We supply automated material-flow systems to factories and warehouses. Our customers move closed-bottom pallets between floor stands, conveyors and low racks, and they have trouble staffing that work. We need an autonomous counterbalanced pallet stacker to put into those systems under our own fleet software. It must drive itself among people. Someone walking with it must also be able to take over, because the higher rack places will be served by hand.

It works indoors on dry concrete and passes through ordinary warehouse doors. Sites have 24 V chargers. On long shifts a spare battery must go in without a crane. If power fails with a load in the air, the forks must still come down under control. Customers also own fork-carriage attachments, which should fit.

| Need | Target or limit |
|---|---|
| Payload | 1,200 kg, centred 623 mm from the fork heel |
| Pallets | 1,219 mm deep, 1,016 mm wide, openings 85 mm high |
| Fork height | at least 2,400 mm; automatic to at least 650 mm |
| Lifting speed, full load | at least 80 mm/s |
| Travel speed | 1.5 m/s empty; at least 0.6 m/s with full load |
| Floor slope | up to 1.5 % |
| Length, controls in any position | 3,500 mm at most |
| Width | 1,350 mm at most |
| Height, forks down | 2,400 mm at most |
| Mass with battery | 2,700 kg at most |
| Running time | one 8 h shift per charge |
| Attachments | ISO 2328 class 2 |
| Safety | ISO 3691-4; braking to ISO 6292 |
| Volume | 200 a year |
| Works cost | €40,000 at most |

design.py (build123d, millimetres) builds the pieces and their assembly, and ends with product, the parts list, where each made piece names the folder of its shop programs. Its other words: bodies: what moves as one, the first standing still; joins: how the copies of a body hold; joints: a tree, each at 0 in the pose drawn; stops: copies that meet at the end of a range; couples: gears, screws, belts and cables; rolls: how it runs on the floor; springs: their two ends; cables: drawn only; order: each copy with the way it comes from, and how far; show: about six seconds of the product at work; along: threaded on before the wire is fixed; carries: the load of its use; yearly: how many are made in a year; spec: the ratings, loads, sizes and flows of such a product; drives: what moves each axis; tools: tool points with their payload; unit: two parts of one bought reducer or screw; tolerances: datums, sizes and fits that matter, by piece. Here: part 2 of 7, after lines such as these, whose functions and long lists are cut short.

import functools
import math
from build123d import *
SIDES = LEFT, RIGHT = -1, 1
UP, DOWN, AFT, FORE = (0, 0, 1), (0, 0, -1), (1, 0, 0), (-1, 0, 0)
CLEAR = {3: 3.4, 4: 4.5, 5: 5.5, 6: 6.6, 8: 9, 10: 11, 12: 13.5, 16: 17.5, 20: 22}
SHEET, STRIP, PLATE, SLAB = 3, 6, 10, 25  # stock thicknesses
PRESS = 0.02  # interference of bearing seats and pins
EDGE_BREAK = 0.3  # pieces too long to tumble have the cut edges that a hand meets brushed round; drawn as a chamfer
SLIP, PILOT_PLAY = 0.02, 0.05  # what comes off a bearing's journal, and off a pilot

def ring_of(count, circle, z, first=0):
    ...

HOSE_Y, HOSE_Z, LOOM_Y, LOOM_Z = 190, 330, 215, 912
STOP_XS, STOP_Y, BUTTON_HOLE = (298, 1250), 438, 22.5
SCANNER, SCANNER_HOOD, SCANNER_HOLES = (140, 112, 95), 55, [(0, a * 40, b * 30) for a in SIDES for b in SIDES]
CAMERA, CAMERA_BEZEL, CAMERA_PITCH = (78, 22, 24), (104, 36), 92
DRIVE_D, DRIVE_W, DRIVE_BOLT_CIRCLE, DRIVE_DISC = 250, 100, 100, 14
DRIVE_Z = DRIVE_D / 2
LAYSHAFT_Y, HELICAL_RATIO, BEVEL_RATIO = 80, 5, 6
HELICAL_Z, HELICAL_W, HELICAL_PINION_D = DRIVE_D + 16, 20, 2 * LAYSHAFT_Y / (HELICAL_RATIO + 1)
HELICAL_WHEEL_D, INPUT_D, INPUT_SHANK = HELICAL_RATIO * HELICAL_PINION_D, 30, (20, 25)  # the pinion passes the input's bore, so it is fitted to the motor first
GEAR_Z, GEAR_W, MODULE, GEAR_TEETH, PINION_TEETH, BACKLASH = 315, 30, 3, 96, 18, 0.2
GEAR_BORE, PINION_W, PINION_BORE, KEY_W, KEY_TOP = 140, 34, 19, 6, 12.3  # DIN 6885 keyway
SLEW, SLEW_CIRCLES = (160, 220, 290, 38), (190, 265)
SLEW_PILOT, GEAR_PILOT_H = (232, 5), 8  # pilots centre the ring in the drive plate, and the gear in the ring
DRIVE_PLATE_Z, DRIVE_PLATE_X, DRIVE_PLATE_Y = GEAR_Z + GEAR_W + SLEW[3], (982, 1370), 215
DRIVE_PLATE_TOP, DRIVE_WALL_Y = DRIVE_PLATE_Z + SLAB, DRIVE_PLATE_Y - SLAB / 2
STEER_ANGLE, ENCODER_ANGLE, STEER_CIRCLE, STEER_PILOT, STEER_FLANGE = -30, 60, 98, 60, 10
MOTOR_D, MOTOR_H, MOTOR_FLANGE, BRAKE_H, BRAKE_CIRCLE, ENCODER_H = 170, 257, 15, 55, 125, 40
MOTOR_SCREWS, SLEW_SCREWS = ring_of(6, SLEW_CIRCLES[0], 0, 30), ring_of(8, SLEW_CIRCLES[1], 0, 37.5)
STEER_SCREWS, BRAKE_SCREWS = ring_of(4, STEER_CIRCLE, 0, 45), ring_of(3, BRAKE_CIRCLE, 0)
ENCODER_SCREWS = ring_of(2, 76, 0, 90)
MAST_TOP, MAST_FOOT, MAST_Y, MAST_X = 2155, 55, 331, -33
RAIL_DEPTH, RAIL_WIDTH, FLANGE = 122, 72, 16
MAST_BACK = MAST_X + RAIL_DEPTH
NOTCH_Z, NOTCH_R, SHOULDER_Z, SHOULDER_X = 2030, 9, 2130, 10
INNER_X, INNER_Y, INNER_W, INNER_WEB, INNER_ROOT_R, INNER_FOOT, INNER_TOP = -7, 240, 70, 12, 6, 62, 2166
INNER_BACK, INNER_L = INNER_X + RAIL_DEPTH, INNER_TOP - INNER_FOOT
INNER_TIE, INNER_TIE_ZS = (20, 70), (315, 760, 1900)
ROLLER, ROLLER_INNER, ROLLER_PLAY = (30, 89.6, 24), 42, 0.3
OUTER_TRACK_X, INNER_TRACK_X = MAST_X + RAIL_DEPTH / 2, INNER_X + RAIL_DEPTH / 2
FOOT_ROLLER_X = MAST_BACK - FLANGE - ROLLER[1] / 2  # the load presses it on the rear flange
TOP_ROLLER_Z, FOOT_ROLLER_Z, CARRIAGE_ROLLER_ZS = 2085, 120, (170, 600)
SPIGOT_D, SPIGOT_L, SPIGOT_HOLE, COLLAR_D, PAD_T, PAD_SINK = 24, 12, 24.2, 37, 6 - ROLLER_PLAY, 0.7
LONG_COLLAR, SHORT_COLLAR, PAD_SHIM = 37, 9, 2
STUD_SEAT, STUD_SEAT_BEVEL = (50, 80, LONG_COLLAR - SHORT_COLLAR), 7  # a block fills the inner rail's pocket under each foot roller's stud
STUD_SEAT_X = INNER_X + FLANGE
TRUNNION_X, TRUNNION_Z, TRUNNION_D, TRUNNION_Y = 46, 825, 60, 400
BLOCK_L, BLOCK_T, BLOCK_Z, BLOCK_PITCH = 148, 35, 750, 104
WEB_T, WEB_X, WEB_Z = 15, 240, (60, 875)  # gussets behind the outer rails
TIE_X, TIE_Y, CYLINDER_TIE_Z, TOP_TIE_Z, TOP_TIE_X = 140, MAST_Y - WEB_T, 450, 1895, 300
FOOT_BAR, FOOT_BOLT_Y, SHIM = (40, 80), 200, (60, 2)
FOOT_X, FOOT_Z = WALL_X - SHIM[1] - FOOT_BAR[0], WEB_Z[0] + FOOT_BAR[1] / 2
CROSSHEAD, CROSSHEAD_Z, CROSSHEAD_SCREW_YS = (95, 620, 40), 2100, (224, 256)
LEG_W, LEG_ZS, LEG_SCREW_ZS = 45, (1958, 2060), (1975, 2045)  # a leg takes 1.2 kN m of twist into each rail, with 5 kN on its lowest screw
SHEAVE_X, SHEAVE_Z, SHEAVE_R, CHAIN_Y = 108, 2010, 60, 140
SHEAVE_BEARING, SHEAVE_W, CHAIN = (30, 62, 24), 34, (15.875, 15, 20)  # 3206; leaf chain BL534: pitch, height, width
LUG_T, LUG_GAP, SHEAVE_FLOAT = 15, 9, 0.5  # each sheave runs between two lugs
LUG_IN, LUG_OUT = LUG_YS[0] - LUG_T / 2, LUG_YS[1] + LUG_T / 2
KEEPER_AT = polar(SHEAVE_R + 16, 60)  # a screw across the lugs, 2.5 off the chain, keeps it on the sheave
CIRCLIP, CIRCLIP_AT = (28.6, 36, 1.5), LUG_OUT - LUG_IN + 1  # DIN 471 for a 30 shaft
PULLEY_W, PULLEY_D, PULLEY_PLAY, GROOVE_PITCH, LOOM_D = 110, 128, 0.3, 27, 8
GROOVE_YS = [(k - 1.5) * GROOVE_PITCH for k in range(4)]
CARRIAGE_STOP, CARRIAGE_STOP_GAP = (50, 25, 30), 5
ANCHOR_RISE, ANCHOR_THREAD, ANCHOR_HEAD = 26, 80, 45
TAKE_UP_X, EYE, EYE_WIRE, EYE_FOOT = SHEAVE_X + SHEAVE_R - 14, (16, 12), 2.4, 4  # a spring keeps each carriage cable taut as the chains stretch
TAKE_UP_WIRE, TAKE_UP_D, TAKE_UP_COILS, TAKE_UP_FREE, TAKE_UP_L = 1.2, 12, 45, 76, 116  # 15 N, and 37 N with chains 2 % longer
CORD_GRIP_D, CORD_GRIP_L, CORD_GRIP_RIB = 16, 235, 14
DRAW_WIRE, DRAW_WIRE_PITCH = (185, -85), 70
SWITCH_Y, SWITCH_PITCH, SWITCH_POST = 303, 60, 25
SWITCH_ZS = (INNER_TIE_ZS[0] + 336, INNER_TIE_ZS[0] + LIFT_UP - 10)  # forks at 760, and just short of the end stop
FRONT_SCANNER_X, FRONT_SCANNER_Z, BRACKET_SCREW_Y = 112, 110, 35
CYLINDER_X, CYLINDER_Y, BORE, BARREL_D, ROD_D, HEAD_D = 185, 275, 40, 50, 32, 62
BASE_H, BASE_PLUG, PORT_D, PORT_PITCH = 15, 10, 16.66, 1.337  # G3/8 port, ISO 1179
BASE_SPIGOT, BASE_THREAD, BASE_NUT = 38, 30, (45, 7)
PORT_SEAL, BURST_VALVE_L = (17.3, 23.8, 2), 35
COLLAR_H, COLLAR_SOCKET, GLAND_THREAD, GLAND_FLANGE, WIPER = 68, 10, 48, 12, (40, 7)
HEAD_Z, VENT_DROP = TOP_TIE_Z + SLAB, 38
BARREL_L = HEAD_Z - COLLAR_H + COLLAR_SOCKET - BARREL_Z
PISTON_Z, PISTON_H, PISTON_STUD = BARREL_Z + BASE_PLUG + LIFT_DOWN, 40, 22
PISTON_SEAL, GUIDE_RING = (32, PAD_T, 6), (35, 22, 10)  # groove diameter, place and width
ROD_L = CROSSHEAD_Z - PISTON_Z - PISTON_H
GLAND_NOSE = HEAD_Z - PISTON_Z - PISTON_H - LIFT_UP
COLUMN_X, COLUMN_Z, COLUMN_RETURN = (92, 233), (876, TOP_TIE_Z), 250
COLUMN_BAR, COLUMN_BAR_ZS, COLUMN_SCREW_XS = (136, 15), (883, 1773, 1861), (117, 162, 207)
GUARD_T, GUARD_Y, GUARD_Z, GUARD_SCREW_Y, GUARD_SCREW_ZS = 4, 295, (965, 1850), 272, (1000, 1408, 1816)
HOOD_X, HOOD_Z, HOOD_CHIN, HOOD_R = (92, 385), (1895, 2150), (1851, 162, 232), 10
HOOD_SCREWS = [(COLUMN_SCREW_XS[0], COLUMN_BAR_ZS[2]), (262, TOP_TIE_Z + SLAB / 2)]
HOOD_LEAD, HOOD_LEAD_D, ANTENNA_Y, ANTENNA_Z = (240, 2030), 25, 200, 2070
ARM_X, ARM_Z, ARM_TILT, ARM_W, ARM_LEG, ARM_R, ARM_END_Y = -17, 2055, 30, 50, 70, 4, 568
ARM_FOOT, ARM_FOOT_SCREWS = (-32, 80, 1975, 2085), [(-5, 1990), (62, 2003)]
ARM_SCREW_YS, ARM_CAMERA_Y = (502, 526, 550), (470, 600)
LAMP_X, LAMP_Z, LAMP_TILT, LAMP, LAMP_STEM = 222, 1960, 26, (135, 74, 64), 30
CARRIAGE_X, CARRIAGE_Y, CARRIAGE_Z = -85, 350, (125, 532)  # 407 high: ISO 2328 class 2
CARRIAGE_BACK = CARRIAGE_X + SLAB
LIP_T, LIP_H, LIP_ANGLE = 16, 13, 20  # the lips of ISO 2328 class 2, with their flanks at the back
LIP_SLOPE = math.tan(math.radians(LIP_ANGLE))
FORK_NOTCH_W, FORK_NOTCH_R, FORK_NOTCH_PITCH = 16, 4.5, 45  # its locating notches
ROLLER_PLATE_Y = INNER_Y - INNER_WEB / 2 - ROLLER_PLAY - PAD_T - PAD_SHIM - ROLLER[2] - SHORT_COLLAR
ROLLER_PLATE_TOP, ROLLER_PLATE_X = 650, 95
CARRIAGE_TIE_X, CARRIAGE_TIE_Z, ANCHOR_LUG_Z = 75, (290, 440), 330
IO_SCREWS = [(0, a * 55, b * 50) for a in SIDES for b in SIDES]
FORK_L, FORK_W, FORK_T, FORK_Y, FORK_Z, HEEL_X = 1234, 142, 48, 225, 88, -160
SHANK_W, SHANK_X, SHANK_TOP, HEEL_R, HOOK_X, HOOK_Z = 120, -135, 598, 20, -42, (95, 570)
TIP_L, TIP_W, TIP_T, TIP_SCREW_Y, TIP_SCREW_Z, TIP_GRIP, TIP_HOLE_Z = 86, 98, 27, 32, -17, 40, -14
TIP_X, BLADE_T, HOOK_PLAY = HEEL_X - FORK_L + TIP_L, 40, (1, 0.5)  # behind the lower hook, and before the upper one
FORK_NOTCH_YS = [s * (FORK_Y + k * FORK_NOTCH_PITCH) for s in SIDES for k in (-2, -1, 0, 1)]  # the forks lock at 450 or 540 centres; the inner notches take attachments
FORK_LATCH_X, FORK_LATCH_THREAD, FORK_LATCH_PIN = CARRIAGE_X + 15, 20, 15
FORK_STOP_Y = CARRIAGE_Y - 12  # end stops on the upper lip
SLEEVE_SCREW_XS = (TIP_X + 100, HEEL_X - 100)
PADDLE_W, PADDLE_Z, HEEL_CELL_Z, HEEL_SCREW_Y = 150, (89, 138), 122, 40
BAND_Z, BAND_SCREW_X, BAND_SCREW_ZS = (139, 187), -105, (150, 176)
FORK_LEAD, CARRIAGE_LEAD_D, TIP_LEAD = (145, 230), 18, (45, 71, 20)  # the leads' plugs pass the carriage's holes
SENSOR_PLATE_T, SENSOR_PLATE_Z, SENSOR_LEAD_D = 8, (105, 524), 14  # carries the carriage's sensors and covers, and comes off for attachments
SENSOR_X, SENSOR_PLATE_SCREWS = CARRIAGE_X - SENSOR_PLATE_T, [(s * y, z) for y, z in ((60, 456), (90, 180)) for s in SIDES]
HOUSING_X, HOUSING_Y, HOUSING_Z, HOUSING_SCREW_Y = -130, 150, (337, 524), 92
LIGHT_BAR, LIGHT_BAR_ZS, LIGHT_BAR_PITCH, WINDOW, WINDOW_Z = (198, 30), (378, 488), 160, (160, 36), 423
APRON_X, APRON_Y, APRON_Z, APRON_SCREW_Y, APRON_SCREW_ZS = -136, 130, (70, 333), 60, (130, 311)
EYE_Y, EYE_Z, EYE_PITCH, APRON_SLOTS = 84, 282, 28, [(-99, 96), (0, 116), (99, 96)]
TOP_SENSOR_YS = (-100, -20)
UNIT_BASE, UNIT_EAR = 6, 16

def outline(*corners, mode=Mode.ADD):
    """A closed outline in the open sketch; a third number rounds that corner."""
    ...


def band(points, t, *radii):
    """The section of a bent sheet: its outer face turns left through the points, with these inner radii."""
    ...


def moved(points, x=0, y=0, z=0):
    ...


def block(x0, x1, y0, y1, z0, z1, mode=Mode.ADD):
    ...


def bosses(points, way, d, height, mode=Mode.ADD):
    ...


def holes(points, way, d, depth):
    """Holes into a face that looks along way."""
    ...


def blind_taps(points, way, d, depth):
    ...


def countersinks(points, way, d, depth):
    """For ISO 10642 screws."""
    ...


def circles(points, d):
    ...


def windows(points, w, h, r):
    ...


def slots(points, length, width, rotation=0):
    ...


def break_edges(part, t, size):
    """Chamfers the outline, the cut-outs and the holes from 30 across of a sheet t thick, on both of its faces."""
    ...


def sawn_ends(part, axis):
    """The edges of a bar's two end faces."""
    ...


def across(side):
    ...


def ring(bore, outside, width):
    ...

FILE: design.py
def make_slewing_inner():
    with BuildPart() as part:
        with BuildSketch():
            Circle(SLEW[1] / 2)
            circles([(0, 0)], SLEW[0])
            circles(MOTOR_SCREWS, CLEAR[10])
        extrude(amount=SLEW[3])
    return part.part


def make_slewing_outer():
    with BuildPart() as part:
        with BuildSketch(Plane.XY.offset(5)):
            Circle(SLEW[2] / 2)
            circles([(0, 0)], SLEW[1] + 0.1)
            circles(SLEW_SCREWS, 10)
        extrude(amount=SLEW[3] - 5)
        with Locations((0, 0, SLEW[3])):
            add(ring(SLEW[1] + 0.1, SLEW_PILOT[0] - PILOT_PLAY, SLEW_PILOT[1]))
    return part.part


def make_gearbox_housing():
    inner, outer, roof = DRIVE_W / 2 + 6, 122, DRIVE_D + 6
    with BuildPart() as part:
        bosses([(0, inner, DRIVE_Z)], across(1), 176, outer - inner)
        bosses([(0, outer, DRIVE_Z)], across(1), 150, 6)
        bosses([(x, outer + 6, DRIVE_Z + z) for x, z, _ in ring_of(8, 128, 0, 22.5)], across(1), 13, 5)
        block(-60, 60, inner, outer - 4, DRIVE_Z, roof)
        bosses([(0, 0, roof)], UP, SLEW[1], GEAR_Z - roof)
        bosses([(0, LAYSHAFT_Y, roof)], UP, HELICAL_WHEEL_D + 20, 40)
        bosses([(0, 0, GEAR_Z)], UP, GEAR_BORE - PILOT_PLAY, 8)
        holes([(0, outer - 4, DRIVE_Z)], across(1), 164, outer - inner - 12)
        holes([(0, outer - 4, DRIVE_Z)], across(1), 45.1, outer - inner)
        holes([(0, LAYSHAFT_Y, roof + 10)], UP, 25.1, 75)
        holes([(0, LAYSHAFT_Y, roof + 34)], UP, HELICAL_WHEEL_D + 6, 28)
        holes([(0, 0, roof + 34)], UP, 40, 28)
        holes([(0, 0, GEAR_Z + 8)], UP, INPUT_D + 0.1, 40)
        chamfer(part.faces().sort_by(Axis.Z)[-1].inner_wires().edges(), 1)
        holes(moved(MOTOR_SCREWS, z=GEAR_Z), UP, 10, 22)
    return part.part


def make_gearbox_output():
    """Wheel flange, shaft and crown wheel."""
    with BuildPart() as part:
        bosses([(0, 0, 0)], across(1), 60, DRIVE_DISC)
        bosses([(0, DRIVE_DISC, 0)], across(1), 130, 20)
        bosses([(0, DRIVE_DISC, 0)], across(1), 45, 103)
        bosses([(0, LAYSHAFT_Y + 13, 0)], across(1), 156, 12)
        holes([(x, DRIVE_DISC, z) for x, z, _ in ring_of(5, DRIVE_BOLT_CIRCLE, 0, 90)], across(-1), 12, 20)
    return part.part


def make_gearbox_layshaft():
    with BuildPart() as part:
        bosses([(0, 0, DRIVE_Z + 60)], UP, 25, 85)
        bosses([(0, 0, HELICAL_Z)], UP, HELICAL_WHEEL_D - 0.3, HELICAL_W)
    return part.part


def make_gearbox_input():
    """Pinion, journal and shank; it comes loose with the gearbox."""
    pinion, journal, shank = (HELICAL_PINION_D - 0.3) / 2, INPUT_D / 2, INPUT_SHANK[0] / 2
    neck, top = HELICAL_Z + HELICAL_W + 1, DRIVE_PLATE_Z + INPUT_SHANK[1]
    with BuildPart() as part:
        with BuildSketch(Plane.XZ):
            outline((0, HELICAL_Z), (pinion - 1, HELICAL_Z), (pinion, HELICAL_Z + 1), (pinion, neck), (journal, neck + 2), (journal, DRIVE_PLATE_Z), (shank, DRIVE_PLATE_Z), (shank, top - 1), (shank - 1, top), (0, top))
        revolve(axis=Axis.Z)
    return part.part


def make_drive_wheel():
    with BuildPart() as part:
        with BuildSketch():
            r, w = DRIVE_D / 2, DRIVE_W / 2
            outline((30.05, 0), (r - 35, 0, 5), (r - 35, -w), (r, -w, 8), (r, w, 8), (r - 35, w), (r - 35, DRIVE_DISC, 5), (30.05, DRIVE_DISC))
        revolve(axis=Axis.Y)
        holes([(x, 0, z) for x, z, _ in ring_of(5, DRIVE_BOLT_CIRCLE, 0, 90)], across(-1), CLEAR[12], DRIVE_DISC)
    return part.part


def make_traction_motor():
    with BuildPart() as part:
        bosses([(0, 0, 0)], UP, SLEW[1] - 5, MOTOR_FLANGE)
        bosses([(0, 0, 0)], DOWN, SLEW[0] - PILOT_PLAY, 5)
        bosses([(0, 0, 0)], UP, MOTOR_D - 8, MOTOR_H)
        bosses([(0, 0, 50)], UP, MOTOR_D, MOTOR_H - 90)
        block(-135, -70, -36, 36, 150, 225)  # terminal box
        holes([(0, 0, MOTOR_H - 30)], UP, 101, MOTOR_H - 67)
        holes([(0, 0, MOTOR_H)], UP, 30.1, MOTOR_H + 5)
        holes(moved(MOTOR_SCREWS, z=MOTOR_FLANGE), UP, CLEAR[10], MOTOR_FLANGE)
        holes(moved(BRAKE_SCREWS, z=MOTOR_H), UP, 6, 14)
    return part.part


def make_traction_rotor():
    with BuildPart() as part:
        bosses([(0, 0, 0)], UP, 30, MOTOR_H + BRAKE_H - 10)
        bosses([(0, 0, 42)], UP, 100, MOTOR_H - 77)
        bosses([(0, 0, MOTOR_H)], UP, 12, BRAKE_H + ENCODER_H - 10)
        holes([(0, 0, 0)], DOWN, INPUT_SHANK[0] - 0.03, INPUT_SHANK[1] + 3)  # seat of the pinion's shank
    return part.part


def make_traction_brake():
    with BuildPart() as part:
        bosses([(0, 0, 0)], UP, 150, BRAKE_H)
        chamfer(part.edges().sort_by(Axis.Z)[-1], 4)
        holes([(0, 0, BRAKE_H)], UP, 30.4, BRAKE_H)
        holes(moved(BRAKE_SCREWS, z=BRAKE_H), UP, CLEAR[6], BRAKE_H)
        holes(moved(ENCODER_SCREWS, z=BRAKE_H), UP, 5, 10)
    return part.part


def make_traction_encoder():
    with BuildPart() as part:
        bosses([(0, 0, 0)], UP, 90, UNIT_BASE)
        bosses([(0, 0, 0)], UP, 58, ENCODER_H)
        holes([(0, 0, 0)], DOWN, 12.2, ENCODER_H - 6)
        holes(moved(ENCODER_SCREWS, z=UNIT_BASE), UP, CLEAR[5], UNIT_BASE)
    return part.part


def flanged_case(*stages):
    """A case that stands on the drive plate, with a pilot and a bore for its shaft; stages are (diameter, top)."""
    with BuildPart() as part:
        bosses([(0, 0, 0)], UP, STEER_CIRCLE + 12, STEER_FLANGE)
        bosses([(0, 0, 0)], DOWN, STEER_PILOT - PILOT_PLAY, 10)
        for d, top in stages:
            bosses([(0, 0, 0)], UP, d, top)
        holes([(0, 0, -10)], DOWN, 25.1, 40)
        holes(moved(STEER_SCREWS, z=STEER_FLANGE), UP, CLEAR[6], STEER_FLANGE)
    return part.part


def make_steering_motor():
    return flanged_case((82, 110), (76, 260), (58, 290))


def make_steering_encoder():
    return flanged_case((58, 70))


def make_pinion_shaft():
    """The keyed shaft of the steering motor and of its encoder; z = 0 is the pinion's lower face."""
    with BuildPart() as part:
        bosses([(0, 0, 0.5)], UP, PINION_BORE - 0.02, PINION_W)
        bosses([(0, 0, PINION_W)], UP, 25, DRIVE_PLATE_TOP + 28 - GEAR_Z + 2 - PINION_W)
        block(0, KEY_TOP - 0.3, -KEY_W / 2 + 0.01, KEY_W / 2 - 0.01, 3, PINION_W - 3)
        holes([(0, 0, 0)], DOWN, 6, 16)
    return part.part


# ---------------------------------------------------------------- outer mast


def outer_rail(side):
    tip, web = -side * RAIL_WIDTH, -side * FLANGE
    with BuildPart() as part:
        with BuildSketch(Plane.XY.offset(MAST_FOOT)):
            outline((MAST_X, 0), (MAST_BACK, 0), (MAST_BACK, tip), (MAST_BACK - FLANGE, tip), (MAST_BACK - FLANGE, web), (MAST_X + FLANGE, web), (MAST_X + FLANGE, tip), (MAST_X, tip))
        extrude(amount=MAST_TOP - MAST_FOOT)
        with BuildSketch(Plane.YZ.offset(MAST_BACK)):
            outline((web, NOTCH_Z, NOTCH_R), (tip, NOTCH_Z), (tip, MAST_TOP), (web, MAST_TOP))
        extrude(amount=-FLANGE, mode=Mode.SUBTRACT)
        with BuildSketch(Plane.XZ):
            outline((SHOULDER_X, SHOULDER_Z, NOTCH_R), (MAST_BACK, SHOULDER_Z), (MAST_BACK, MAST_TOP), (SHOULDER_X, MAST_TOP))
        extrude(amount=FLANGE, both=True, mode=Mode.SUBTRACT)
        shoulder = part.edges().filter_by_position(Axis.Y, 0, 0).filter_by_position(Axis.Z, SHOULDER_Z, MAST_TOP, inclusive=(True, False))
        chamfer(sawn_ends(part, Axis.Z) + shoulder, EDGE_BREAK)
        holes([(TRUNNION_X, 0, TRUNNION_Z), (INNER_TRACK_X, 0, TOP_ROLLER_Z)], across(side), SPIGOT_HOLE, FLANGE)
        holes([(x, 0, z) for x, z in ARM_FOOT_SCREWS], across(side), 8, FLANGE)
        if side == LEFT:
            holes([(MAST_BACK, MAST_Y - SWITCH_Y, z + b * SWITCH_PITCH / 2) for z in SWITCH_ZS for b in SIDES], AFT, 4, FLANGE)
    return part.part


def make_outer_rail_left():
    return outer_rail(LEFT)


def make_outer_rail_right():
    return outer_rail(RIGHT)


def make_mast_gusset(edge=EDGE_BREAK):
    with BuildPart() as part:
        with BuildSketch(Plane.XZ):
            foot = WEB_Z[0] + FOOT_BAR[1]
            outline((MAST_BACK, WEB_Z[0]), (FOOT_X, WEB_Z[0]), (FOOT_X, foot), (WEB_X, foot), (WEB_X, WEB_Z[1]), (MAST_BACK, WEB_Z[1]))
        extrude(amount=WEB_T / 2, both=True)
        break_edges(part, WEB_T, edge)
    return part.part


def make_mast_foot():
    with BuildPart() as part:
        with BuildSketch(Plane.XZ):
            Rectangle(*FOOT_BAR, align=(Align.MIN, Align.CENTER))
        extrude(amount=MAST_Y, both=True)
        holes([(FOOT_BAR[0], s * FOOT_BOLT_Y, 0) for s in SIDES], AFT, 20, FOOT_BAR[0])
        blind_taps([(FOOT_BAR[0] / 2, s * BRACKET_SCREW_Y, -FOOT_BAR[1] / 2) for s in SIDES], DOWN, 8, 16)
    return part.part


def make_mast_shim():
    with BuildPart() as part:
        with BuildSketch(Plane.YZ):
            RectangleRounded(SHIM[0], SHIM[0], 4)
            circles([(0, 0)], CLEAR[20])
        extrude(amount=SHIM[1])
    return part.part


def make_cylinder_tie(edge=EDGE_BREAK):
    with BuildPart() as part:
        with BuildSketch():
            outline((TIE_X, -TIE_Y), (WEB_X, -TIE_Y), (WEB_X, TIE_Y), (TIE_X, TIE_Y))
            circles([(CYLINDER_X, s * CYLINDER_Y) for s in SIDES], ROD_D + 0.6)
            circles([(DRAW_WIRE[0], DRAW_WIRE[1] + s * DRAW_WIRE_PITCH / 2) for s in SIDES], 5)
        extrude(amount=-SLAB)
        break_edges(part, SLAB, edge)
    return part.part


def make_anchor_tie(edge=EDGE_BREAK):
    with BuildPart() as part:
        with BuildSketch():
            outline((TIE_X, -TIE_Y), (WEB_X, -TIE_Y), (WEB_X, TIE_Y), (TIE_X, TIE_Y))
            circles([(CYLINDER_X, s * CYLINDER_Y) for s in SIDES], BARREL_D + 4)
            circles([(SHEAVE_X + SHEAVE_R, s * CHAIN_Y) for s in SIDES], CLEAR[16])
            circles([DRAW_WIRE], 20)
        extrude(amount=-SLAB)
        blind_taps([(TAKE_UP_X, y, 0) for y in GROOVE_YS], UP, 5, 12)
        break_edges(part, SLAB, edge)
    return part.part


def make_top_tie(edge=EDGE_BREAK):
    with BuildPart() as part:
        with BuildSketch():
            neck = INNER_Y + INNER_W / 2 + 6
            half = [(TOP_TIE_X, MAST_Y, 10), (MAST_BACK, MAST_Y), (MAST_BACK, neck), (TIE_X, neck, 4), (TIE_X, LOOM_Y + 14, 5), (COLUMN_X[1], LOOM_Y + 14, 10)]
            outline(*half, *[(c[0], -c[1], *c[2:]) for c in half[::-1]])
            circles([(CYLINDER_X, s * CYLINDER_Y) for s in SIDES], HEAD_D + 0.6)
        extrude(amount=SLAB)
        for side in SIDES:
            blind_taps([(HOOD_SCREWS[1][0], side * MAST_Y, SLAB / 2)], across(side), 6, 16)
        break_edges(part, SLAB, edge)
    return part.part


def make_column_bar():
    length, size = COLUMN_BAR
    with BuildPart() as part:
        with BuildSketch(Plane.YZ):
            Rectangle(size, size)
        extrude(amount=length)
        holes([(x - MAST_BACK, size / 2, 0) for x in COLUMN_SCREW_XS], across(1), 6, size)
    return part.part


def make_trunnion():
    shoulder, end = TRUNNION_Y - BLOCK_T - MAST_Y - 1, TRUNNION_Y - MAST_Y
    with BuildPart() as part:
        with BuildSketch(Plane.XZ):
            r, spigot = TRUNNION_D / 2, SPIGOT_D / 2
            outline((0, -SPIGOT_L), (spigot - 1, -SPIGOT_L), (spigot, 1 - SPIGOT_L), (spigot, 0), (r + 5, 0), (r + 5, shoulder), (r, shoulder), (r, end - 1), (r - 1, end), (0, end))
        revolve(axis=Axis.Z)
    return part.part


def stud(collar):
    """Welded in by its spigot; a thrust pad on its end keeps the roller on."""
    spigot, r, end = SPIGOT_D / 2, (ROLLER[0] - SLIP) / 2, collar + ROLLER[2] - 0.3
    with BuildPart() as part:
        with BuildSketch(Plane.XZ):
            outline((0, -SPIGOT_L), (spigot - 1, -SPIGOT_L), (spigot, 1 - SPIGOT_L), (spigot, 0), (COLLAR_D / 2, 0), (COLLAR_D / 2, collar), (r, collar), (r, end - 1), (r - 1, end), (0, end))
        revolve(axis=Axis.Z)
        blind_taps([(0, 0, end)], UP, 6, 14)
    return part.part


def make_long_stud():
    return stud(LONG_COLLAR)


def make_short_stud():
    return stud(SHORT_COLLAR)


def make_thrust_pad():
    with BuildPart() as part:
        with BuildSketch(Plane.XZ):
            bore, mouth = CLEAR[6] / 2, 1.12 * 6 + PAD_SINK
            outline((bore, 0), (COLLAR_D / 2, 0), (COLLAR_D / 2, PAD_T - 1), (COLLAR_D / 2 - 1, PAD_T), (mouth, PAD_T), (bore, PAD_T - mouth + bore))
        revolve(axis=Axis.Z)
    return part.part


def make_pad_shim():
    """Picked from 0.5 to 4 thick, to set the side play of the welded rails and to pack the fork sleeves."""
    return ring(CLEAR[6], COLLAR_D, PAD_SHIM)


def make_scanner_bracket():
    top, reach = FRONT_SCANNER_Z + SCANNER[2] / 2, FOOT_X + FOOT_BAR[0]
    with BuildPart() as part:
        with BuildSketch(Plane.XZ):
            band([(FRONT_SCANNER_X, top), (FRONT_SCANNER_X, WEB_Z[0] - 5), (reach, WEB_Z[0] - 5)], 5, 5)
        extrude(amount=SCANNER[1] / 2, both=True)
        holes(moved(SCANNER_HOLES, x=FRONT_SCANNER_X, z=FRONT_SCANNER_Z), FORE, CLEAR[5], 5)
        holes([(FRONT_SCANNER_X, 0, FRONT_SCANNER_Z)], FORE, 20, 5)
        holes([(FOOT_X + FOOT_BAR[0] / 2, s * BRACKET_SCREW_Y, WEB_Z[0]) for s in SIDES], UP, CLEAR[8], 5)
    return part.part


def tension_spring(wire, d, length):
    """A hook at each end."""
    r = (d - wire) / 2
    with BuildPart() as part:
        add(ring(d - 2 * wire, d, length))
        holes([(0, d / 2, z) for z in (r, length - r)], across(1), 2 * r - wire, d)
    return part.part


def make_cable_spring():
    return tension_spring(TAKE_UP_WIRE, TAKE_UP_D, TAKE_UP_L)


def wire_eye():
    """A closed eye across y; its lower wire lies on z = 0."""
    width, height = EYE
    with BuildPart() as part:
        with BuildLine(Plane.YZ) as path:
            FilletPolyline((-width / 2, 0), (width / 2, 0), (width / 2, height), (-width / 2, height), radius=1.5, close=True)
        with BuildSketch(Plane(path.line @ 0, z_dir=path.line % 0)):
            Circle(EYE_WIRE / 2)
        sweep(path=path.line)
    return part.part


def make_spring_eye():
    with BuildPart() as part:
        with BuildSketch():
            RegularPolygon(4, 6, major_radius=False)
        extrude(amount=EYE_FOOT)
        bosses([(0, 0, 0)], DOWN, 5, 10)
        with Locations((0, 0, EYE_FOOT)):
            add(wire_eye())
    return part.part


def make_cable_grip():
    """A wire mesh that tightens on the cable, with its eye to one side."""
    x, rise = SHEAVE_X + SHEAVE_R - TAKE_UP_X, 35
    with BuildPart() as part:
        add(wire_eye())
        bail = Vector(x - LOOM_D / 2 - 1, 0, rise)
        bosses([(0, 0, EYE[1])], bail, 2, bail.length)
        bosses([(x, 0, EYE[1] + rise - 5)], UP, LOOM_D + 3, 120)
        holes([(x, 0, 0)], DOWN, LOOM_D, 200)
    return part.part


def make_cord_grip():
    """A gland whose ribbed sleeve takes the cable's pull."""
    bore, body = LOOM_D / 2, 25
    ribs = [(bore + rise, z + run) for z in range(body, CORD_GRIP_L, CORD_GRIP_RIB) for rise, run in ((1, 0), (2.5, CORD_GRIP_RIB / 2))]
    with BuildPart() as part:
        with BuildSketch(Plane.XZ):
            outline((bore, -10), (CORD_GRIP_D / 2, -10), (CORD_GRIP_D / 2, body), *ribs, (bore + 1, CORD_GRIP_L), (bore, CORD_GRIP_L))
        revolve(axis=Axis.Z)
        with BuildSketch():
            RegularPolygon(10, 6, major_radius=False)
            circles([(0, 0)], LOOM_D)
        extrude(amount=16)
    return part.part


# ---------------------------------------------------------------- inner mast

INNER_RAIL_TAPS = [(RAIL_DEPTH / 2, s * (CROSSHEAD_SCREW_YS[1] - INNER_Y), z - INNER_FOOT) for s in SIDES for z in (*LEG_SCREW_ZS, CROSSHEAD_Z + CROSSHEAD[2] / 2)]


def make_inner_rail():
    """Rolled mast section, which comes cut to length and drilled alike for either side."""
    with BuildPart() as part:
        with BuildSketch():
            Rectangle(RAIL_DEPTH, INNER_W)
            windows([(0, s * (INNER_W + INNER_WEB) / 2) for s in SIDES], RAIL_DEPTH - 2 * FLANGE, INNER_W, INNER_ROOT_R)
        extrude(amount=INNER_L)
        holes(INNER_RAIL_TAPS, AFT, 12, FLANGE)
        holes([(FOOT_ROLLER_X - INNER_TRACK_X, INNER_WEB / 2, FOOT_ROLLER_Z - INNER_FOOT)], across(1), SPIGOT_HOLE, INNER_WEB)
    return part.part


def make_stud_seat():
    """It bears on the web (z = 0) and on the front flange (x = 0), and its bevel clears the root between them."""
    width, length, height = STUD_SEAT
    with BuildPart() as part:
        with BuildSketch(Plane.XZ):
            outline((STUD_SEAT_BEVEL, 0), (width, 0), (width, height), (0, height), (0, STUD_SEAT_BEVEL))
        extrude(amount=length / 2, both=True)
        holes([(FOOT_ROLLER_X - STUD_SEAT_X, 0, height)], UP, SPIGOT_HOLE, height)
    return part.part


def make_inner_tie():
    with BuildPart() as part:
        with BuildSketch(Plane.XZ):
            Rectangle(*INNER_TIE, align=(Align.MIN, Align.CENTER))
        extrude(amount=INNER_Y + INNER_W / 2, both=True)
        blind_taps([(INNER_TIE[0] / 2, -INNER_Y - INNER_W / 2, s * 15) for s in SIDES], across(-1), 4, 8)
    return part.part


def make_carriage_stop():
    with BuildPart() as part:
        with BuildSketch():
            Rectangle(*CARRIAGE_STOP[:2])
        extrude(amount=CARRIAGE_STOP[2])
    return part.part


def make_crosshead():
    depth, length, height = CROSSHEAD
    with BuildPart() as part:
        with BuildSketch(Plane.XZ):
            Rectangle(depth, height, align=Align.MIN)
        extrude(amount=length / 2, both=True)
        chamfer(sawn_ends(part, Axis.Y), EDGE_BREAK)
        holes([(depth, s * y, height / 2) for y in CROSSHEAD_SCREW_YS for s in SIDES], AFT, CLEAR[12], depth)
        holes([(CYLINDER_X - INNER_BACK, s * CYLINDER_Y, height) for s in SIDES], UP, CLEAR[12], height)
        blind_taps([(DRAW_WIRE[0] - INNER_BACK, DRAW_WIRE[1], 0)], DOWN, 6, 12)
    return part.part


def make_crosshead_leg():
    (foot, knee), back = LEG_ZS, CROSSHEAD[0] - 5
    with BuildPart() as part:
        with BuildSketch(Plane.XZ):
            outline((0, foot), (LEG_W, foot, 3), (LEG_W, knee, 15), (back, CROSSHEAD_Z - 8), (back, CROSSHEAD_Z), (0, CROSSHEAD_Z))
            circles([(SHEAVE_X - INNER_BACK, SHEAVE_Z)], COLLAR_D + 3)  # the sheave's pin passes here
        extrude(amount=SLAB / 2, both=True)
        holes([(LEG_W, 0, z) for z in LEG_SCREW_ZS], AFT, CLEAR[12], LEG_W)
    return part.part


def make_sheave_lug():
    rise, front = CROSSHEAD_Z - SHEAVE_Z, INNER_BACK - SHEAVE_X
    with BuildPart() as part:
        with BuildSketch(Plane.XZ):
            outline((-32, -32, 30), (25, -32, 30), (front + 88, rise - 15), (front + 88, rise), (front + 6, rise), (-32, 25, 30))
            circles([(0, 0)], SHEAVE_BEARING[0])
            circles([KEEPER_AT], CLEAR[12])
        extrude(amount=LUG_T / 2, both=True)
    return part.part


def lug_pin(length, *groove, stock=0):
    """It goes in from outside, up to the pad that is screwed on its end at z = 0; stock is what the lathe leaves for grinding."""
    r = (SHEAVE_BEARING[0] - SLIP) / 2
    with BuildPart() as part:
        with BuildSketch(Plane.XZ):
            outline((0, 0), (r - 0.5, 0), (r + stock, 0.5 + stock), *groove, (r + stock, length - 1 - stock), (r - 1, length), (0, length))
        revolve(axis=Axis.Z)
        blind_taps([(0, 0, 0)], DOWN, 6, 14)
        if not groove:
            blind_taps([(0, 0, length)], UP, 6, 14)
    return part.part


def make_sheave_pin():
    r, root, end = (SHEAVE_BEARING[0] - SLIP) / 2, CIRCLIP[0] / 2, CIRCLIP_AT + CIRCLIP[2] + 0.1
    return lug_pin(CIRCLIP_AT + 6, (r, CIRCLIP_AT), (root, CIRCLIP_AT), (root, end), (r, end))


def make_pulley_pin(stock=0):
    return lug_pin(LUG_OUT + PULLEY_W / 2 + PULLEY_PLAY, stock=stock)


def make_circlip():
    with BuildPart() as part:
        add(ring(*CIRCLIP))
        block(0, CIRCLIP[1], -2, 2, 0, CIRCLIP[2], Mode.SUBTRACT)
    return part.part


def make_sheave_spacer():
    return ring(SHEAVE_BEARING[0] + 0.4, COLLAR_D, LUG_GAP - SHEAVE_FLOAT / 2)


def make_pulley_spacer():
    return ring(SHEAVE_BEARING[0] + 0.4, COLLAR_D, LUG_IN - PULLEY_W / 2 - PULLEY_PLAY)


def make_chain_sheave():
    seat, width, tread, groove = (SHEAVE_BEARING[1] - PRESS) / 2, SHEAVE_W / 2, SHEAVE_R - CHAIN[1] / 2, CHAIN[2] / 2 + 1
    with BuildPart() as part:
        with BuildSketch(Plane.XZ):
            rim = SHEAVE_R + 2
            outline((seat - 4, -width), (rim - 1, -width), (rim, 1 - width), (rim, -groove), (tread, -groove), (tread, groove), (rim, groove), (rim, width - 1), (rim - 1, width),
                    (seat + 1, width), (seat, width - 1), (seat, -SHEAVE_BEARING[2] / 2), (seat - 4, -SHEAVE_BEARING[2] / 2))
        revolve(axis=Axis.Z)
    return part.part


def make_cable_pulley():
    bore, rim, width, r = ROLLER[0] / 2 + 0.15, PULLEY_D / 2, PULLEY_W / 2, LOOM_D / 2 + 1
    with BuildPart() as part:
        with BuildSketch(Plane.XZ):
            outline((bore + 1, -width), (rim - 2, -width), (rim, 2 - width), (rim, width - 2), (rim - 2, width), (bore + 1, width), (bore, width - 1), (bore, 1 - width))
            slots([(SHEAVE_R + 1 + r, y) for y in GROOVE_YS], 4 * r, 2 * r)
        revolve(axis=Axis.Z)
    return part.part


def make_chain_anchor(links=0):
    """An M16 anchor, and the length of leaf chain that stands still above it."""
    pitch, height, width = CHAIN
    with BuildPart() as part:
        bosses([(0, 0, 0)], DOWN, 16, ANCHOR_THREAD)
        block(-10, 10, -13, 13, 0, ANCHOR_HEAD)
        if links:
            with BuildSketch(Plane.XZ):
                with Locations((0, ANCHOR_HEAD)):
                    Rectangle(0.6 * height, links * pitch, align=(Align.CENTER, Align.MIN))
                with Locations(*[(0, ANCHOR_HEAD + k * pitch) for k in range(links + 1)]):
                    Circle(height / 2)
            extrude(amount=width / 2, both=True)
    return part.part


# ---------------------------------------------------------------- lift cylinders


def make_cylinder_barrel():
    return ring(BORE, BARREL_D, BARREL_L)  # honed tube


def make_cylinder_base():
    spigot, thread, plug, top, neck = ROD_D / 2, BASE_THREAD / 2, BORE / 2 - 0.1, BASE_H + BASE_PLUG, 7 - SLAB
    with BuildPart() as part:
        with BuildSketch(Plane.XZ):
            outline((0, -BASE_SPIGOT), (thread - 1, -BASE_SPIGOT), (thread, 1 - BASE_SPIGOT), (thread, neck - 3), (thread - 1.2, neck - 3), (thread - 1.2, neck), (spigot, neck), (spigot, 0),
                    (BARREL_D / 2, 0), (BARREL_D / 2, BASE_H), (plug, BASE_H), (plug, top - 1), (plug - 1, top), (0, top))
        revolve(axis=Axis.Z)
        holes([(0, 0, -BASE_SPIGOT)], DOWN, PORT_D, 14)
        holes([(0, 0, -BASE_SPIGOT)], DOWN, 15.25, BASE_SPIGOT + top)
    return part.part


def make_cylinder_collar():
    r, socket, thread, seat = HEAD_D / 2, BARREL_D / 2 + 0.1, GLAND_THREAD / 2, COLLAR_SOCKET - COLLAR_H
    with BuildPart() as part:
        with BuildSketch(Plane.XZ):
            outline((socket, -COLLAR_H), (r - 1, -COLLAR_H), (r, 1 - COLLAR_H), (r, 0), (thread, 0), (thread, -26), (thread - 0.75, -26),
                    (thread - 0.75, seat + 12), (BORE / 2, seat + 2), (BORE / 2, seat), (socket, seat))  # the cone leads the seal into the barrel
        revolve(axis=Axis.Z)
        holes([(r, 0, -VENT_DROP)], AFT, 5, r - BORE / 2)  # vents the room above the piston
    return part.part

def make_cylinder_gland():
    bore, nose, thread, r = ROD_D / 2 + 0.04, BORE / 2 - 0.1, GLAND_THREAD / 2, HEAD_D / 2
    with BuildPart() as part:
        with BuildSketch(Plane.XZ):
            outline((bore + 1, -GLAND_NOSE), (nose - 1, -GLAND_NOSE), (nose, 1 - GLAND_NOSE), (nose, -24), (thread - 1, -24), (thread, -23), (thread, -6), (thread - 1.2, -6), (thread - 1.2, 0), (r, 0), (r, GLAND_FLANGE - 1), (r - 1, GLAND_FLANGE),
                    (WIPER[0] / 2, GLAND_FLANGE), (WIPER[0] / 2, GLAND_FLANGE - WIPER[1]), (bore, GLAND_FLANGE - WIPER[1]), (bore, 1 - GLAND_NOSE))
        revolve(axis=Axis.Z)
        holes(ring_of(2, 51, GLAND_FLANGE), UP, 5, 6)  # for a pin spanner
    return part.part


def make_piston():
    r, seat, shoulder, top = BORE / 2 - 0.25, PISTON_SEAL[0] / 2, PAD_T + PISTON_SEAL[2] + 0.3, PISTON_H + PISTON_STUD
    with BuildPart() as part:
        with BuildSketch(Plane.XZ):
            outline((0, PAD_T), (seat - 0.5, PAD_T), (seat, PAD_T + 0.5), (seat, shoulder), (r, shoulder), (r, PISTON_H), (6.5, PISTON_H), (6.5, PISTON_H + 4), (8, PISTON_H + 4), (8, top - 1.5), (6.5, top), (0, top))
            with Locations((GUIDE_RING[0] / 2, GUIDE_RING[1])):
                Rectangle(BORE, GUIDE_RING[2], align=Align.MIN, mode=Mode.SUBTRACT)
        revolve(axis=Axis.Z)
        blind_taps([(0, 0, PAD_T)], DOWN, 6, 14)
    return part.part


def make_piston_rod():
    with BuildPart() as part:
        bosses([(0, 0, 0)], UP, ROD_D, ROD_L)
        blind_taps([(0, 0, 0)], DOWN, 16, PISTON_STUD + 4)
        blind_taps([(0, 0, ROD_L)], UP, 12, 24)
    return part.part


def make_breather():
    with BuildPart() as part:
        with BuildSketch():
            RegularPolygon(4, 6, major_radius=False)
        extrude(amount=5)
        bosses([(0, 0, 0)], DOWN, 5, 5)
        holes([(0, 0, 5)], UP, 2.5, 10)
    return part.part


def make_burst_valve():
    with BuildPart() as part:
        with BuildSketch():
            RegularPolygon(13.5, 6, major_radius=False)
        extrude(amount=-12)
        bosses([(0, 0, 0)], UP, PORT_D, 12)
        bosses([(0, 0, 0)], DOWN, 24, BURST_VALVE_L)
        holes([(0, 0, 12)], UP, 9, BURST_VALVE_L + 12)
    return part.part


# ---------------------------------------------------------------- mast covers and mast head


def column(side, edge):
    with BuildPart() as part:
        with BuildSketch(Plane.XY.offset(COLUMN_Z[0])):
            band([(COLUMN_X[1], side * COLUMN_RETURN), (COLUMN_X[1], side * MAST_Y), (COLUMN_X[0], side * MAST_Y)][::side], SHEET, SHEET)
        extrude(amount=COLUMN_Z[1] - COLUMN_Z[0])
        holes([(x, side * MAST_Y, z) for x in COLUMN_SCREW_XS for z in COLUMN_BAR_ZS[:2]] + [(HOOD_SCREWS[0][0], side * MAST_Y, HOOD_SCREWS[0][1])], across(side), CLEAR[6], SHEET)
        holes([(COLUMN_X[1], side * GUARD_SCREW_Y, z) for z in GUARD_SCREW_ZS], AFT, CLEAR[5], SHEET)
        break_edges(part, SHEET, edge)
    return part.part


def make_mast_column_left(edge=EDGE_BREAK):
    return column(LEFT, edge)


def make_mast_column_right(edge=EDGE_BREAK):
    return column(RIGHT, edge)


def make_mast_guard():
    with BuildPart() as part:
        with BuildSketch(Plane.YZ):
            with Locations((0, sum(GUARD_Z) / 2)):
                RectangleRounded(2 * GUARD_Y, GUARD_Z[1] - GUARD_Z[0], 10)
            circles([(s * GUARD_SCREW_Y, z) for s in SIDES for z in GUARD_SCREW_ZS], 7.5)
        extrude(amount=GUARD_T)
    return part.part


def make_mast_hood(edge=EDGE_BREAK):
    y, (chin, x0, x1) = MAST_Y + SHEET, HOOD_CHIN
    with BuildPart() as part:
        with BuildSketch(Plane.XY.offset(chin)):
            band([(HOOD_X[0], -y), (HOOD_X[1], -y), (HOOD_X[1], y), (HOOD_X[0], y)], SHEET, HOOD_R)
        extrude(amount=HOOD_Z[1] - chin)
        with BuildSketch(Plane.XZ):
            outline((x0, chin), (HOOD_X[1], chin), (HOOD_X[1], HOOD_Z[0]), (x1, HOOD_Z[0]))
        extrude(amount=y, both=True, mode=Mode.SUBTRACT)
        for points, d in ((HOOD_SCREWS, CLEAR[6]), ([(LAMP_X, LAMP_Z)], CLEAR[8]), ([HOOD_LEAD], HOOD_LEAD_D)):
            holes([(x, y, z) for x, z in points], across(1), d, 2 * y)
        holes([(HOOD_X[1], s * ANTENNA_Y, ANTENNA_Z) for s in SIDES], AFT, BUTTON_HOLE, SHEET)
        break_edges(part, SHEET, edge)
    return part.part


def make_camera_arm():
    """A channel whose open side looks aft and down; z runs outward from its foot."""
    with BuildPart() as part:
        with BuildSketch():
            band([(ARM_LEG, ARM_W / 2), (0, ARM_W / 2), (0, -ARM_W / 2), (ARM_LEG, -ARM_W / 2)], SHEET, ARM_R)
        extrude(amount=ARM_END_Y - MAST_Y - STRIP)
        holes([(0, 0, y - MAST_Y - STRIP) for y in ARM_SCREW_YS], FORE, CLEAR[5], SHEET)
    return part.part


def make_arm_foot():
    x0, x1, z0, z1 = ARM_FOOT
    with BuildPart() as part:
        with BuildSketch(Plane.XZ):
            outline((x0, z0, 12), (x1, z0, 12), (x1, z1, 40), (x0, z1, 12))
            circles(ARM_FOOT_SCREWS, CLEAR[8])
        extrude(amount=STRIP / 2, both=True)
    return part.part


def make_mast_camera():
    """In the arm's frame."""
    z0, z1 = (y - MAST_Y - STRIP for y in ARM_CAMERA_Y)
    with BuildPart() as part:
        with BuildSketch(Plane.YZ.offset(SHEET)):
            with Locations((0, (z0 + z1) / 2)):
                RectangleRounded(34, z1 - z0, 14)
        extrude(amount=ARM_LEG + 4)
        holes([(ARM_LEG + 4 + SHEET, 0, (z0 + z1) / 2 + k * 40) for k in (-1, 0, 1)], AFT, 16, 2)  # lenses
        holes([(SHEET, 0, y - MAST_Y - STRIP) for y in ARM_SCREW_YS], FORE, 5, 10)
    return part.part


def make_lamp_stem():
    return ring(10, 24, LAMP_STEM)


def make_blue_lamp():
    """It shines along z; the stem meets either side."""
    length, width, depth = LAMP
    with BuildPart() as part:
        with BuildSketch():
            SlotOverall(length, width)
        extrude(amount=depth / 2, both=True)
        fillet(part.faces().sort_by(Axis.Z)[0].edges(), 14)
        fillet(part.faces().sort_by(Axis.Z)[-1].edges(), 3)
        with Locations(*[(k * 11, 0, -depth / 2) for k in range(-5, 6)]):
            Box(5, width, 36, mode=Mode.SUBTRACT)  # cooling fins
        holes([(s * (length - width) / 2, 0, depth / 2) for s in SIDES], UP, 54, 4)
        for side in SIDES:
            holes([(0, side * width / 2, 0)], across(side), 8, 16)
    return part.part


def make_lamp_lens():
    with BuildPart() as part:
        bosses([(0, 0, 0)], UP, 54, 4)
        fillet(part.edges().sort_by(Axis.Z)[-1], 2)
    return part.part


# ---------------------------------------------------------------- carriage and forks

CARRIAGE_UNIT_SCREWS = [*[(s * LIGHT_BAR_PITCH / 2, z) for z in LIGHT_BAR_ZS for s in SIDES], *[(s * EYE_Y, EYE_Z + b * EYE_PITCH / 2) for s in SIDES for b in SIDES]]
CARRIAGE_LEADS = [*[(0, z) for z in (*LIGHT_BAR_ZS, WINDOW_Z)], *[(s * EYE_Y, EYE_Z) for s in SIDES], *[(s * FORK_LEAD[0], FORK_LEAD[1]) for s in SIDES]]
HOUSING_POSTS = [(s * HOUSING_SCREW_Y, WINDOW_Z) for s in SIDES]
APRON_POSTS = [(s * APRON_SCREW_Y, z) for s in SIDES for z in APRON_SCREW_ZS]
CAMERA_POSTS = [(s * CAMERA_PITCH / 2, WINDOW_Z) for s in SIDES]


def flank(depth):
    """How thick a lip is, this far in from its edge."""
    return LIP_T + depth * LIP_SLOPE


def carriage_blank(edge=EDGE_BREAK):
    z0, z1 = CARRIAGE_Z
    with BuildPart() as part:
        with BuildSketch(Plane.YZ):
            half = [(CARRIAGE_Y, z0, 5), (CARRIAGE_Y, z1, 5)]
            outline(*half, *[(-c[0], *c[1:]) for c in half[::-1]])
            circles(CARRIAGE_LEADS, CARRIAGE_LEAD_D)
        extrude(amount=SLAB)
        blind_taps([(0, *p) for p in SENSOR_PLATE_SCREWS], FORE, 6, 18)
        blind_taps([(LIP_T / 2, s * FORK_STOP_Y, z1) for s in SIDES], UP, 8, 14)
        blind_taps([(LIP_T / 2, y, z1) for y in TOP_SENSOR_YS], UP, 4, 8)
        break_edges(part, SLAB, edge)
    return part.part


def make_carriage_plate():
    (z0, z1), run = CARRIAGE_Z, (SLAB - LIP_T) / LIP_SLOPE
    with BuildPart() as part:
        add(carriage_blank())
        with BuildSketch(Plane.XZ):
            outline((LIP_T, z1), (SLAB, z1 - run), (SLAB, z1))
            outline((LIP_T, z0), (SLAB, z0), (SLAB, z0 + run))
        extrude(amount=CARRIAGE_Y, both=True, mode=Mode.SUBTRACT)
        with BuildSketch(Plane.YZ):
            with Locations(*[(y, z1) for y in (0, *FORK_NOTCH_YS)]):  # the centre notch locates attachments
                RectangleRounded(FORK_NOTCH_W, 2 * LIP_H, FORK_NOTCH_R)
        extrude(amount=SLAB, mode=Mode.SUBTRACT)
    return part.part


def make_roller_plate(edge=EDGE_BREAK):
    clear, (z0, z1) = HOOK_X + 6, CARRIAGE_Z
    with BuildPart() as part:
        with BuildSketch(Plane.XZ):
            outline((CARRIAGE_BACK, z0 + 25), (clear, z0 + 25, 5), (clear, z0 - 5, 10), (ROLLER_PLATE_X, z0 - 5, 20), (ROLLER_PLATE_X, ROLLER_PLATE_TOP, 10), (28, ROLLER_PLATE_TOP, 30), (clear, HOOK_Z[1], 10), (clear, z1 - 27, 5), (CARRIAGE_BACK, z1 - 27))
            circles([(INNER_TRACK_X, z) for z in CARRIAGE_ROLLER_ZS], SPIGOT_HOLE)
        extrude(amount=SLAB / 2, both=True)
        break_edges(part, SLAB, edge)
    return part.part


def make_carriage_tie(edge=EDGE_BREAK):
    with BuildPart() as part:
        with BuildSketch(Plane.YZ):
            Rectangle(2 * (ROLLER_PLATE_Y - SLAB), CARRIAGE_TIE_Z[1] - CARRIAGE_TIE_Z[0])
            circles([p[1:] for p in IO_SCREWS], CLEAR[5])
        extrude(amount=PLATE)
        break_edges(part, PLATE, edge)
    return part.part


def make_anchor_lug():
    wall = ROLLER_PLATE_Y - SLAB - CHAIN_Y
    with BuildPart() as part:
        with BuildSketch():
            outline((-40, wall), (-25, -25, 10), (CARRIAGE_TIE_X - SHEAVE_X + SHEAVE_R, -25), (CARRIAGE_TIE_X - SHEAVE_X + SHEAVE_R, wall))
            circles([(0, 0)], CLEAR[16])
        extrude(amount=SLAB / 2, both=True)
    return part.part


FORK_TAPS = [  # places, the way that their face looks, thread and depth
    ([(TIP_X, s * TIP_SCREW_Y, FORK_Z + TIP_SCREW_Z) for s in SIDES], FORE, 8, 22),
    ([(x, 0, FORK_Z - SHEET - BLADE_T) for x in SLEEVE_SCREW_XS], DOWN, 5, 13),
    ([(SHANK_X, s * HEEL_SCREW_Y, HEEL_CELL_Z) for s in SIDES], FORE, 5, 10),
    *[([(BAND_SCREW_X, s * SHANK_W / 2, z) for z in BAND_SCREW_ZS], across(s), 6, 12) for s in SIDES],
]


def make_fork():
    """A forged arm as it hangs: the upper hook sits on the lip and pulls on its flank, and the heel presses on the plate's face."""
    top, bottom, (z0, z1) = FORK_Z - SHEET, FORK_Z - SHEET - BLADE_T, CARRIAGE_Z
    lower, throat = CARRIAGE_X + HOOK_PLAY[0], CARRIAGE_X - HOOK_PLAY[1]
    with BuildPart() as part:
        with BuildSketch(Plane.XZ):
            outline((TIP_X, bottom), (CARRIAGE_X, bottom, 25), (CARRIAGE_X, HOOK_Z[0], 5), (HOOK_X, HOOK_Z[0], 5), (HOOK_X, z0 + LIP_H), (lower + flank(LIP_H), z0 + LIP_H), (lower + flank(-2), z0 - 2), (CARRIAGE_X, z0 - 2),
                    (CARRIAGE_X, z0 + 60), (throat, z0 + 80), (throat, z1), (CARRIAGE_X + LIP_T, z1), (CARRIAGE_X + flank(LIP_H), z1 - LIP_H), (HOOK_X, z1 - LIP_H), (HOOK_X, HOOK_Z[1], 8),
                    (CARRIAGE_X, HOOK_Z[1], 2), (CARRIAGE_X, SHANK_TOP, 3), (SHANK_X, SHANK_TOP, 3), (SHANK_X, top, HEEL_R), (TIP_X, top))
        extrude(amount=SHANK_W / 2, both=True)
        holes([(TIP_X + TIP_LEAD[0], SHANK_W / 2, TIP_LEAD[1])], across(1), TIP_LEAD[2], SHANK_W)  # way for the tip sensor's lead
        holes([(TIP_X, 0, FORK_Z + TIP_HOLE_Z)], FORE, 11, TIP_LEAD[0])
        holes([(FORK_LATCH_X, 0, HOOK_Z[1])], UP, FORK_LATCH_THREAD, HOOK_Z[1] - z1)
        holes([(FORK_LATCH_X, 0, z1)], UP, FORK_LATCH_PIN + 0.5, LIP_H)
        for taps in FORK_TAPS:
            blind_taps(*taps)
    return part.part


def make_fork_latch():
    """Its sleeve screws into the upper hook; pulled by the knob, the pin leaves its notch."""
    sleeve, pin, hook = FORK_LATCH_THREAD / 2, FORK_LATCH_PIN / 2, HOOK_Z[1] - CARRIAGE_Z[1]
    tip = 3 - hook - LIP_H
    with BuildPart() as part:
        with BuildSketch(Plane.XZ):
            outline((0, tip), (pin - 2, tip), (pin, tip + 2), (pin, 4 - hook), (sleeve, 4 - hook), (sleeve, 0), (12, 0), (12, 8), (5, 8), (5, 18), (12, 22), (12, 28, 3), (0, 28))
        revolve(axis=Axis.Z)
        for side in SIDES:
            block(-12, 12, side * 10.5, side * 12, 0, 8, Mode.SUBTRACT)  # spanner flats
    return part.part


def make_fork_sleeve():
    """It lies on the blade, gives it its width and covers the wires beside it; two shims pack the gap under the blade."""
    with BuildPart() as part:
        with BuildSketch(Plane.YZ):
            RectangleRounded(FORK_W, FORK_T, 4)
            RectangleRounded(FORK_W - 2 * SHEET, FORK_T - 2 * SHEET, 1, mode=Mode.SUBTRACT)
        extrude(amount=HEEL_X - TIP_X)
        chamfer(sawn_ends(part, Axis.X), EDGE_BREAK)
        countersinks([(x - TIP_X, 0, -FORK_T / 2) for x in SLEEVE_SCREW_XS], DOWN, 5, SHEET)
    return part.part


def make_fork_tip():
    """The origin is the middle of its root's top edge."""
    with BuildPart() as part:
        with BuildSketch():
            outline((0, -FORK_W / 2), (0, FORK_W / 2), (-TIP_L, TIP_W / 2), (-TIP_L, -TIP_W / 2))
        extrude(amount=-FORK_T)
        with BuildSketch(Plane.XZ):
            outline((0, -FORK_T), (-TIP_L, -TIP_T), (-TIP_L, -FORK_T))
        extrude(amount=FORK_W, both=True, mode=Mode.SUBTRACT)
        screws = [(-TIP_L, s * TIP_SCREW_Y, TIP_SCREW_Z) for s in SIDES]
        holes(screws, FORE, CLEAR[8], TIP_L)
        holes(screws, FORE, 14, TIP_L - TIP_GRIP)
        holes([(-TIP_L, 0, TIP_HOLE_Z)], FORE, 11, TIP_L)
        holes([(-TIP_L, 0, TIP_HOLE_Z)], FORE, 12, 30)
        holes([(-TIP_L, 0, TIP_HOLE_Z)], FORE, 16, 4)
    return part.part


def make_tip_sensor():
    with BuildPart() as part:
        bosses([(0, 0, 0)], DOWN, 15, 4)
        bosses([(0, 0, 0)], DOWN, 12, 26)
        bosses([(0, 0, 0)], DOWN, 9, 50)
    return part.part


def make_heel_sensor():
    """A load cell bar between the shank and the paddle."""
    depth, width = SHANK_X - HEEL_X - SHEET, PADDLE_W / 2 - SHEET
    with BuildPart() as part:
        with BuildSketch():
            outline((0, -width), (0, width), (-depth, width, 4), (-depth, -width, 4))
        extrude(amount=14, both=True)
        screws = [(-depth, s * HEEL_SCREW_Y, 0) for s in SIDES]
        holes(screws, FORE, CLEAR[5], depth)
        holes(screws, FORE, 10, depth - 12)
        for side in SIDES:
            holes([(-7, side * width, 0)], across(side), 5, 10)
    return part.part


def make_heel_paddle():
    y = PADDLE_W / 2
    with BuildPart() as part:
        with BuildSketch(Plane.XY.offset(PADDLE_Z[0])):
            band([(SHANK_X + 10, y), (HEEL_X, y), (HEEL_X, -y), (SHANK_X + 10, -y)], SHEET, SHEET)
        extrude(amount=PADDLE_Z[1] - PADDLE_Z[0])
        holes([(SHANK_X - 7, y, HEEL_CELL_Z)], across(1), CLEAR[5], PADDLE_W)
    return part.part


def make_heel_band():
    y = SHANK_W / 2 + SHEET + 0.3
    with BuildPart() as part:
        with BuildSketch(Plane.XY.offset(BAND_Z[0])):
            band([(CARRIAGE_X - 4, y), (SHANK_X - 2 * SHEET, y), (SHANK_X - 2 * SHEET, -y), (CARRIAGE_X - 4, -y)], SHEET, SHEET)
        extrude(amount=BAND_Z[1] - BAND_Z[0])
        holes([(BAND_SCREW_X, y, z) for z in BAND_SCREW_ZS], across(1), CLEAR[6], 2 * y)
    return part.part


def make_sensor_plate():
    """Sensors and covers are built on it, and come off the carriage with it."""
    z0, z1 = SENSOR_PLATE_Z
    with BuildPart() as part:
        with BuildSketch(Plane.YZ):
            outline((-APRON_Y, z0, 5), (APRON_Y, z0, 5), (APRON_Y, z1, 5), (-APRON_Y, z1, 5))
            circles(CARRIAGE_LEADS[:5], SENSOR_LEAD_D)
            circles(HOUSING_POSTS + APRON_POSTS, 5)
            circles(CAMERA_POSTS, 4)
            circles(SENSOR_PLATE_SCREWS, CLEAR[6])
        extrude(amount=SENSOR_PLATE_T)
        countersinks([(SENSOR_PLATE_T, *p) for p in CARRIAGE_UNIT_SCREWS], AFT, 4, SENSOR_PLATE_T)
    return part.part
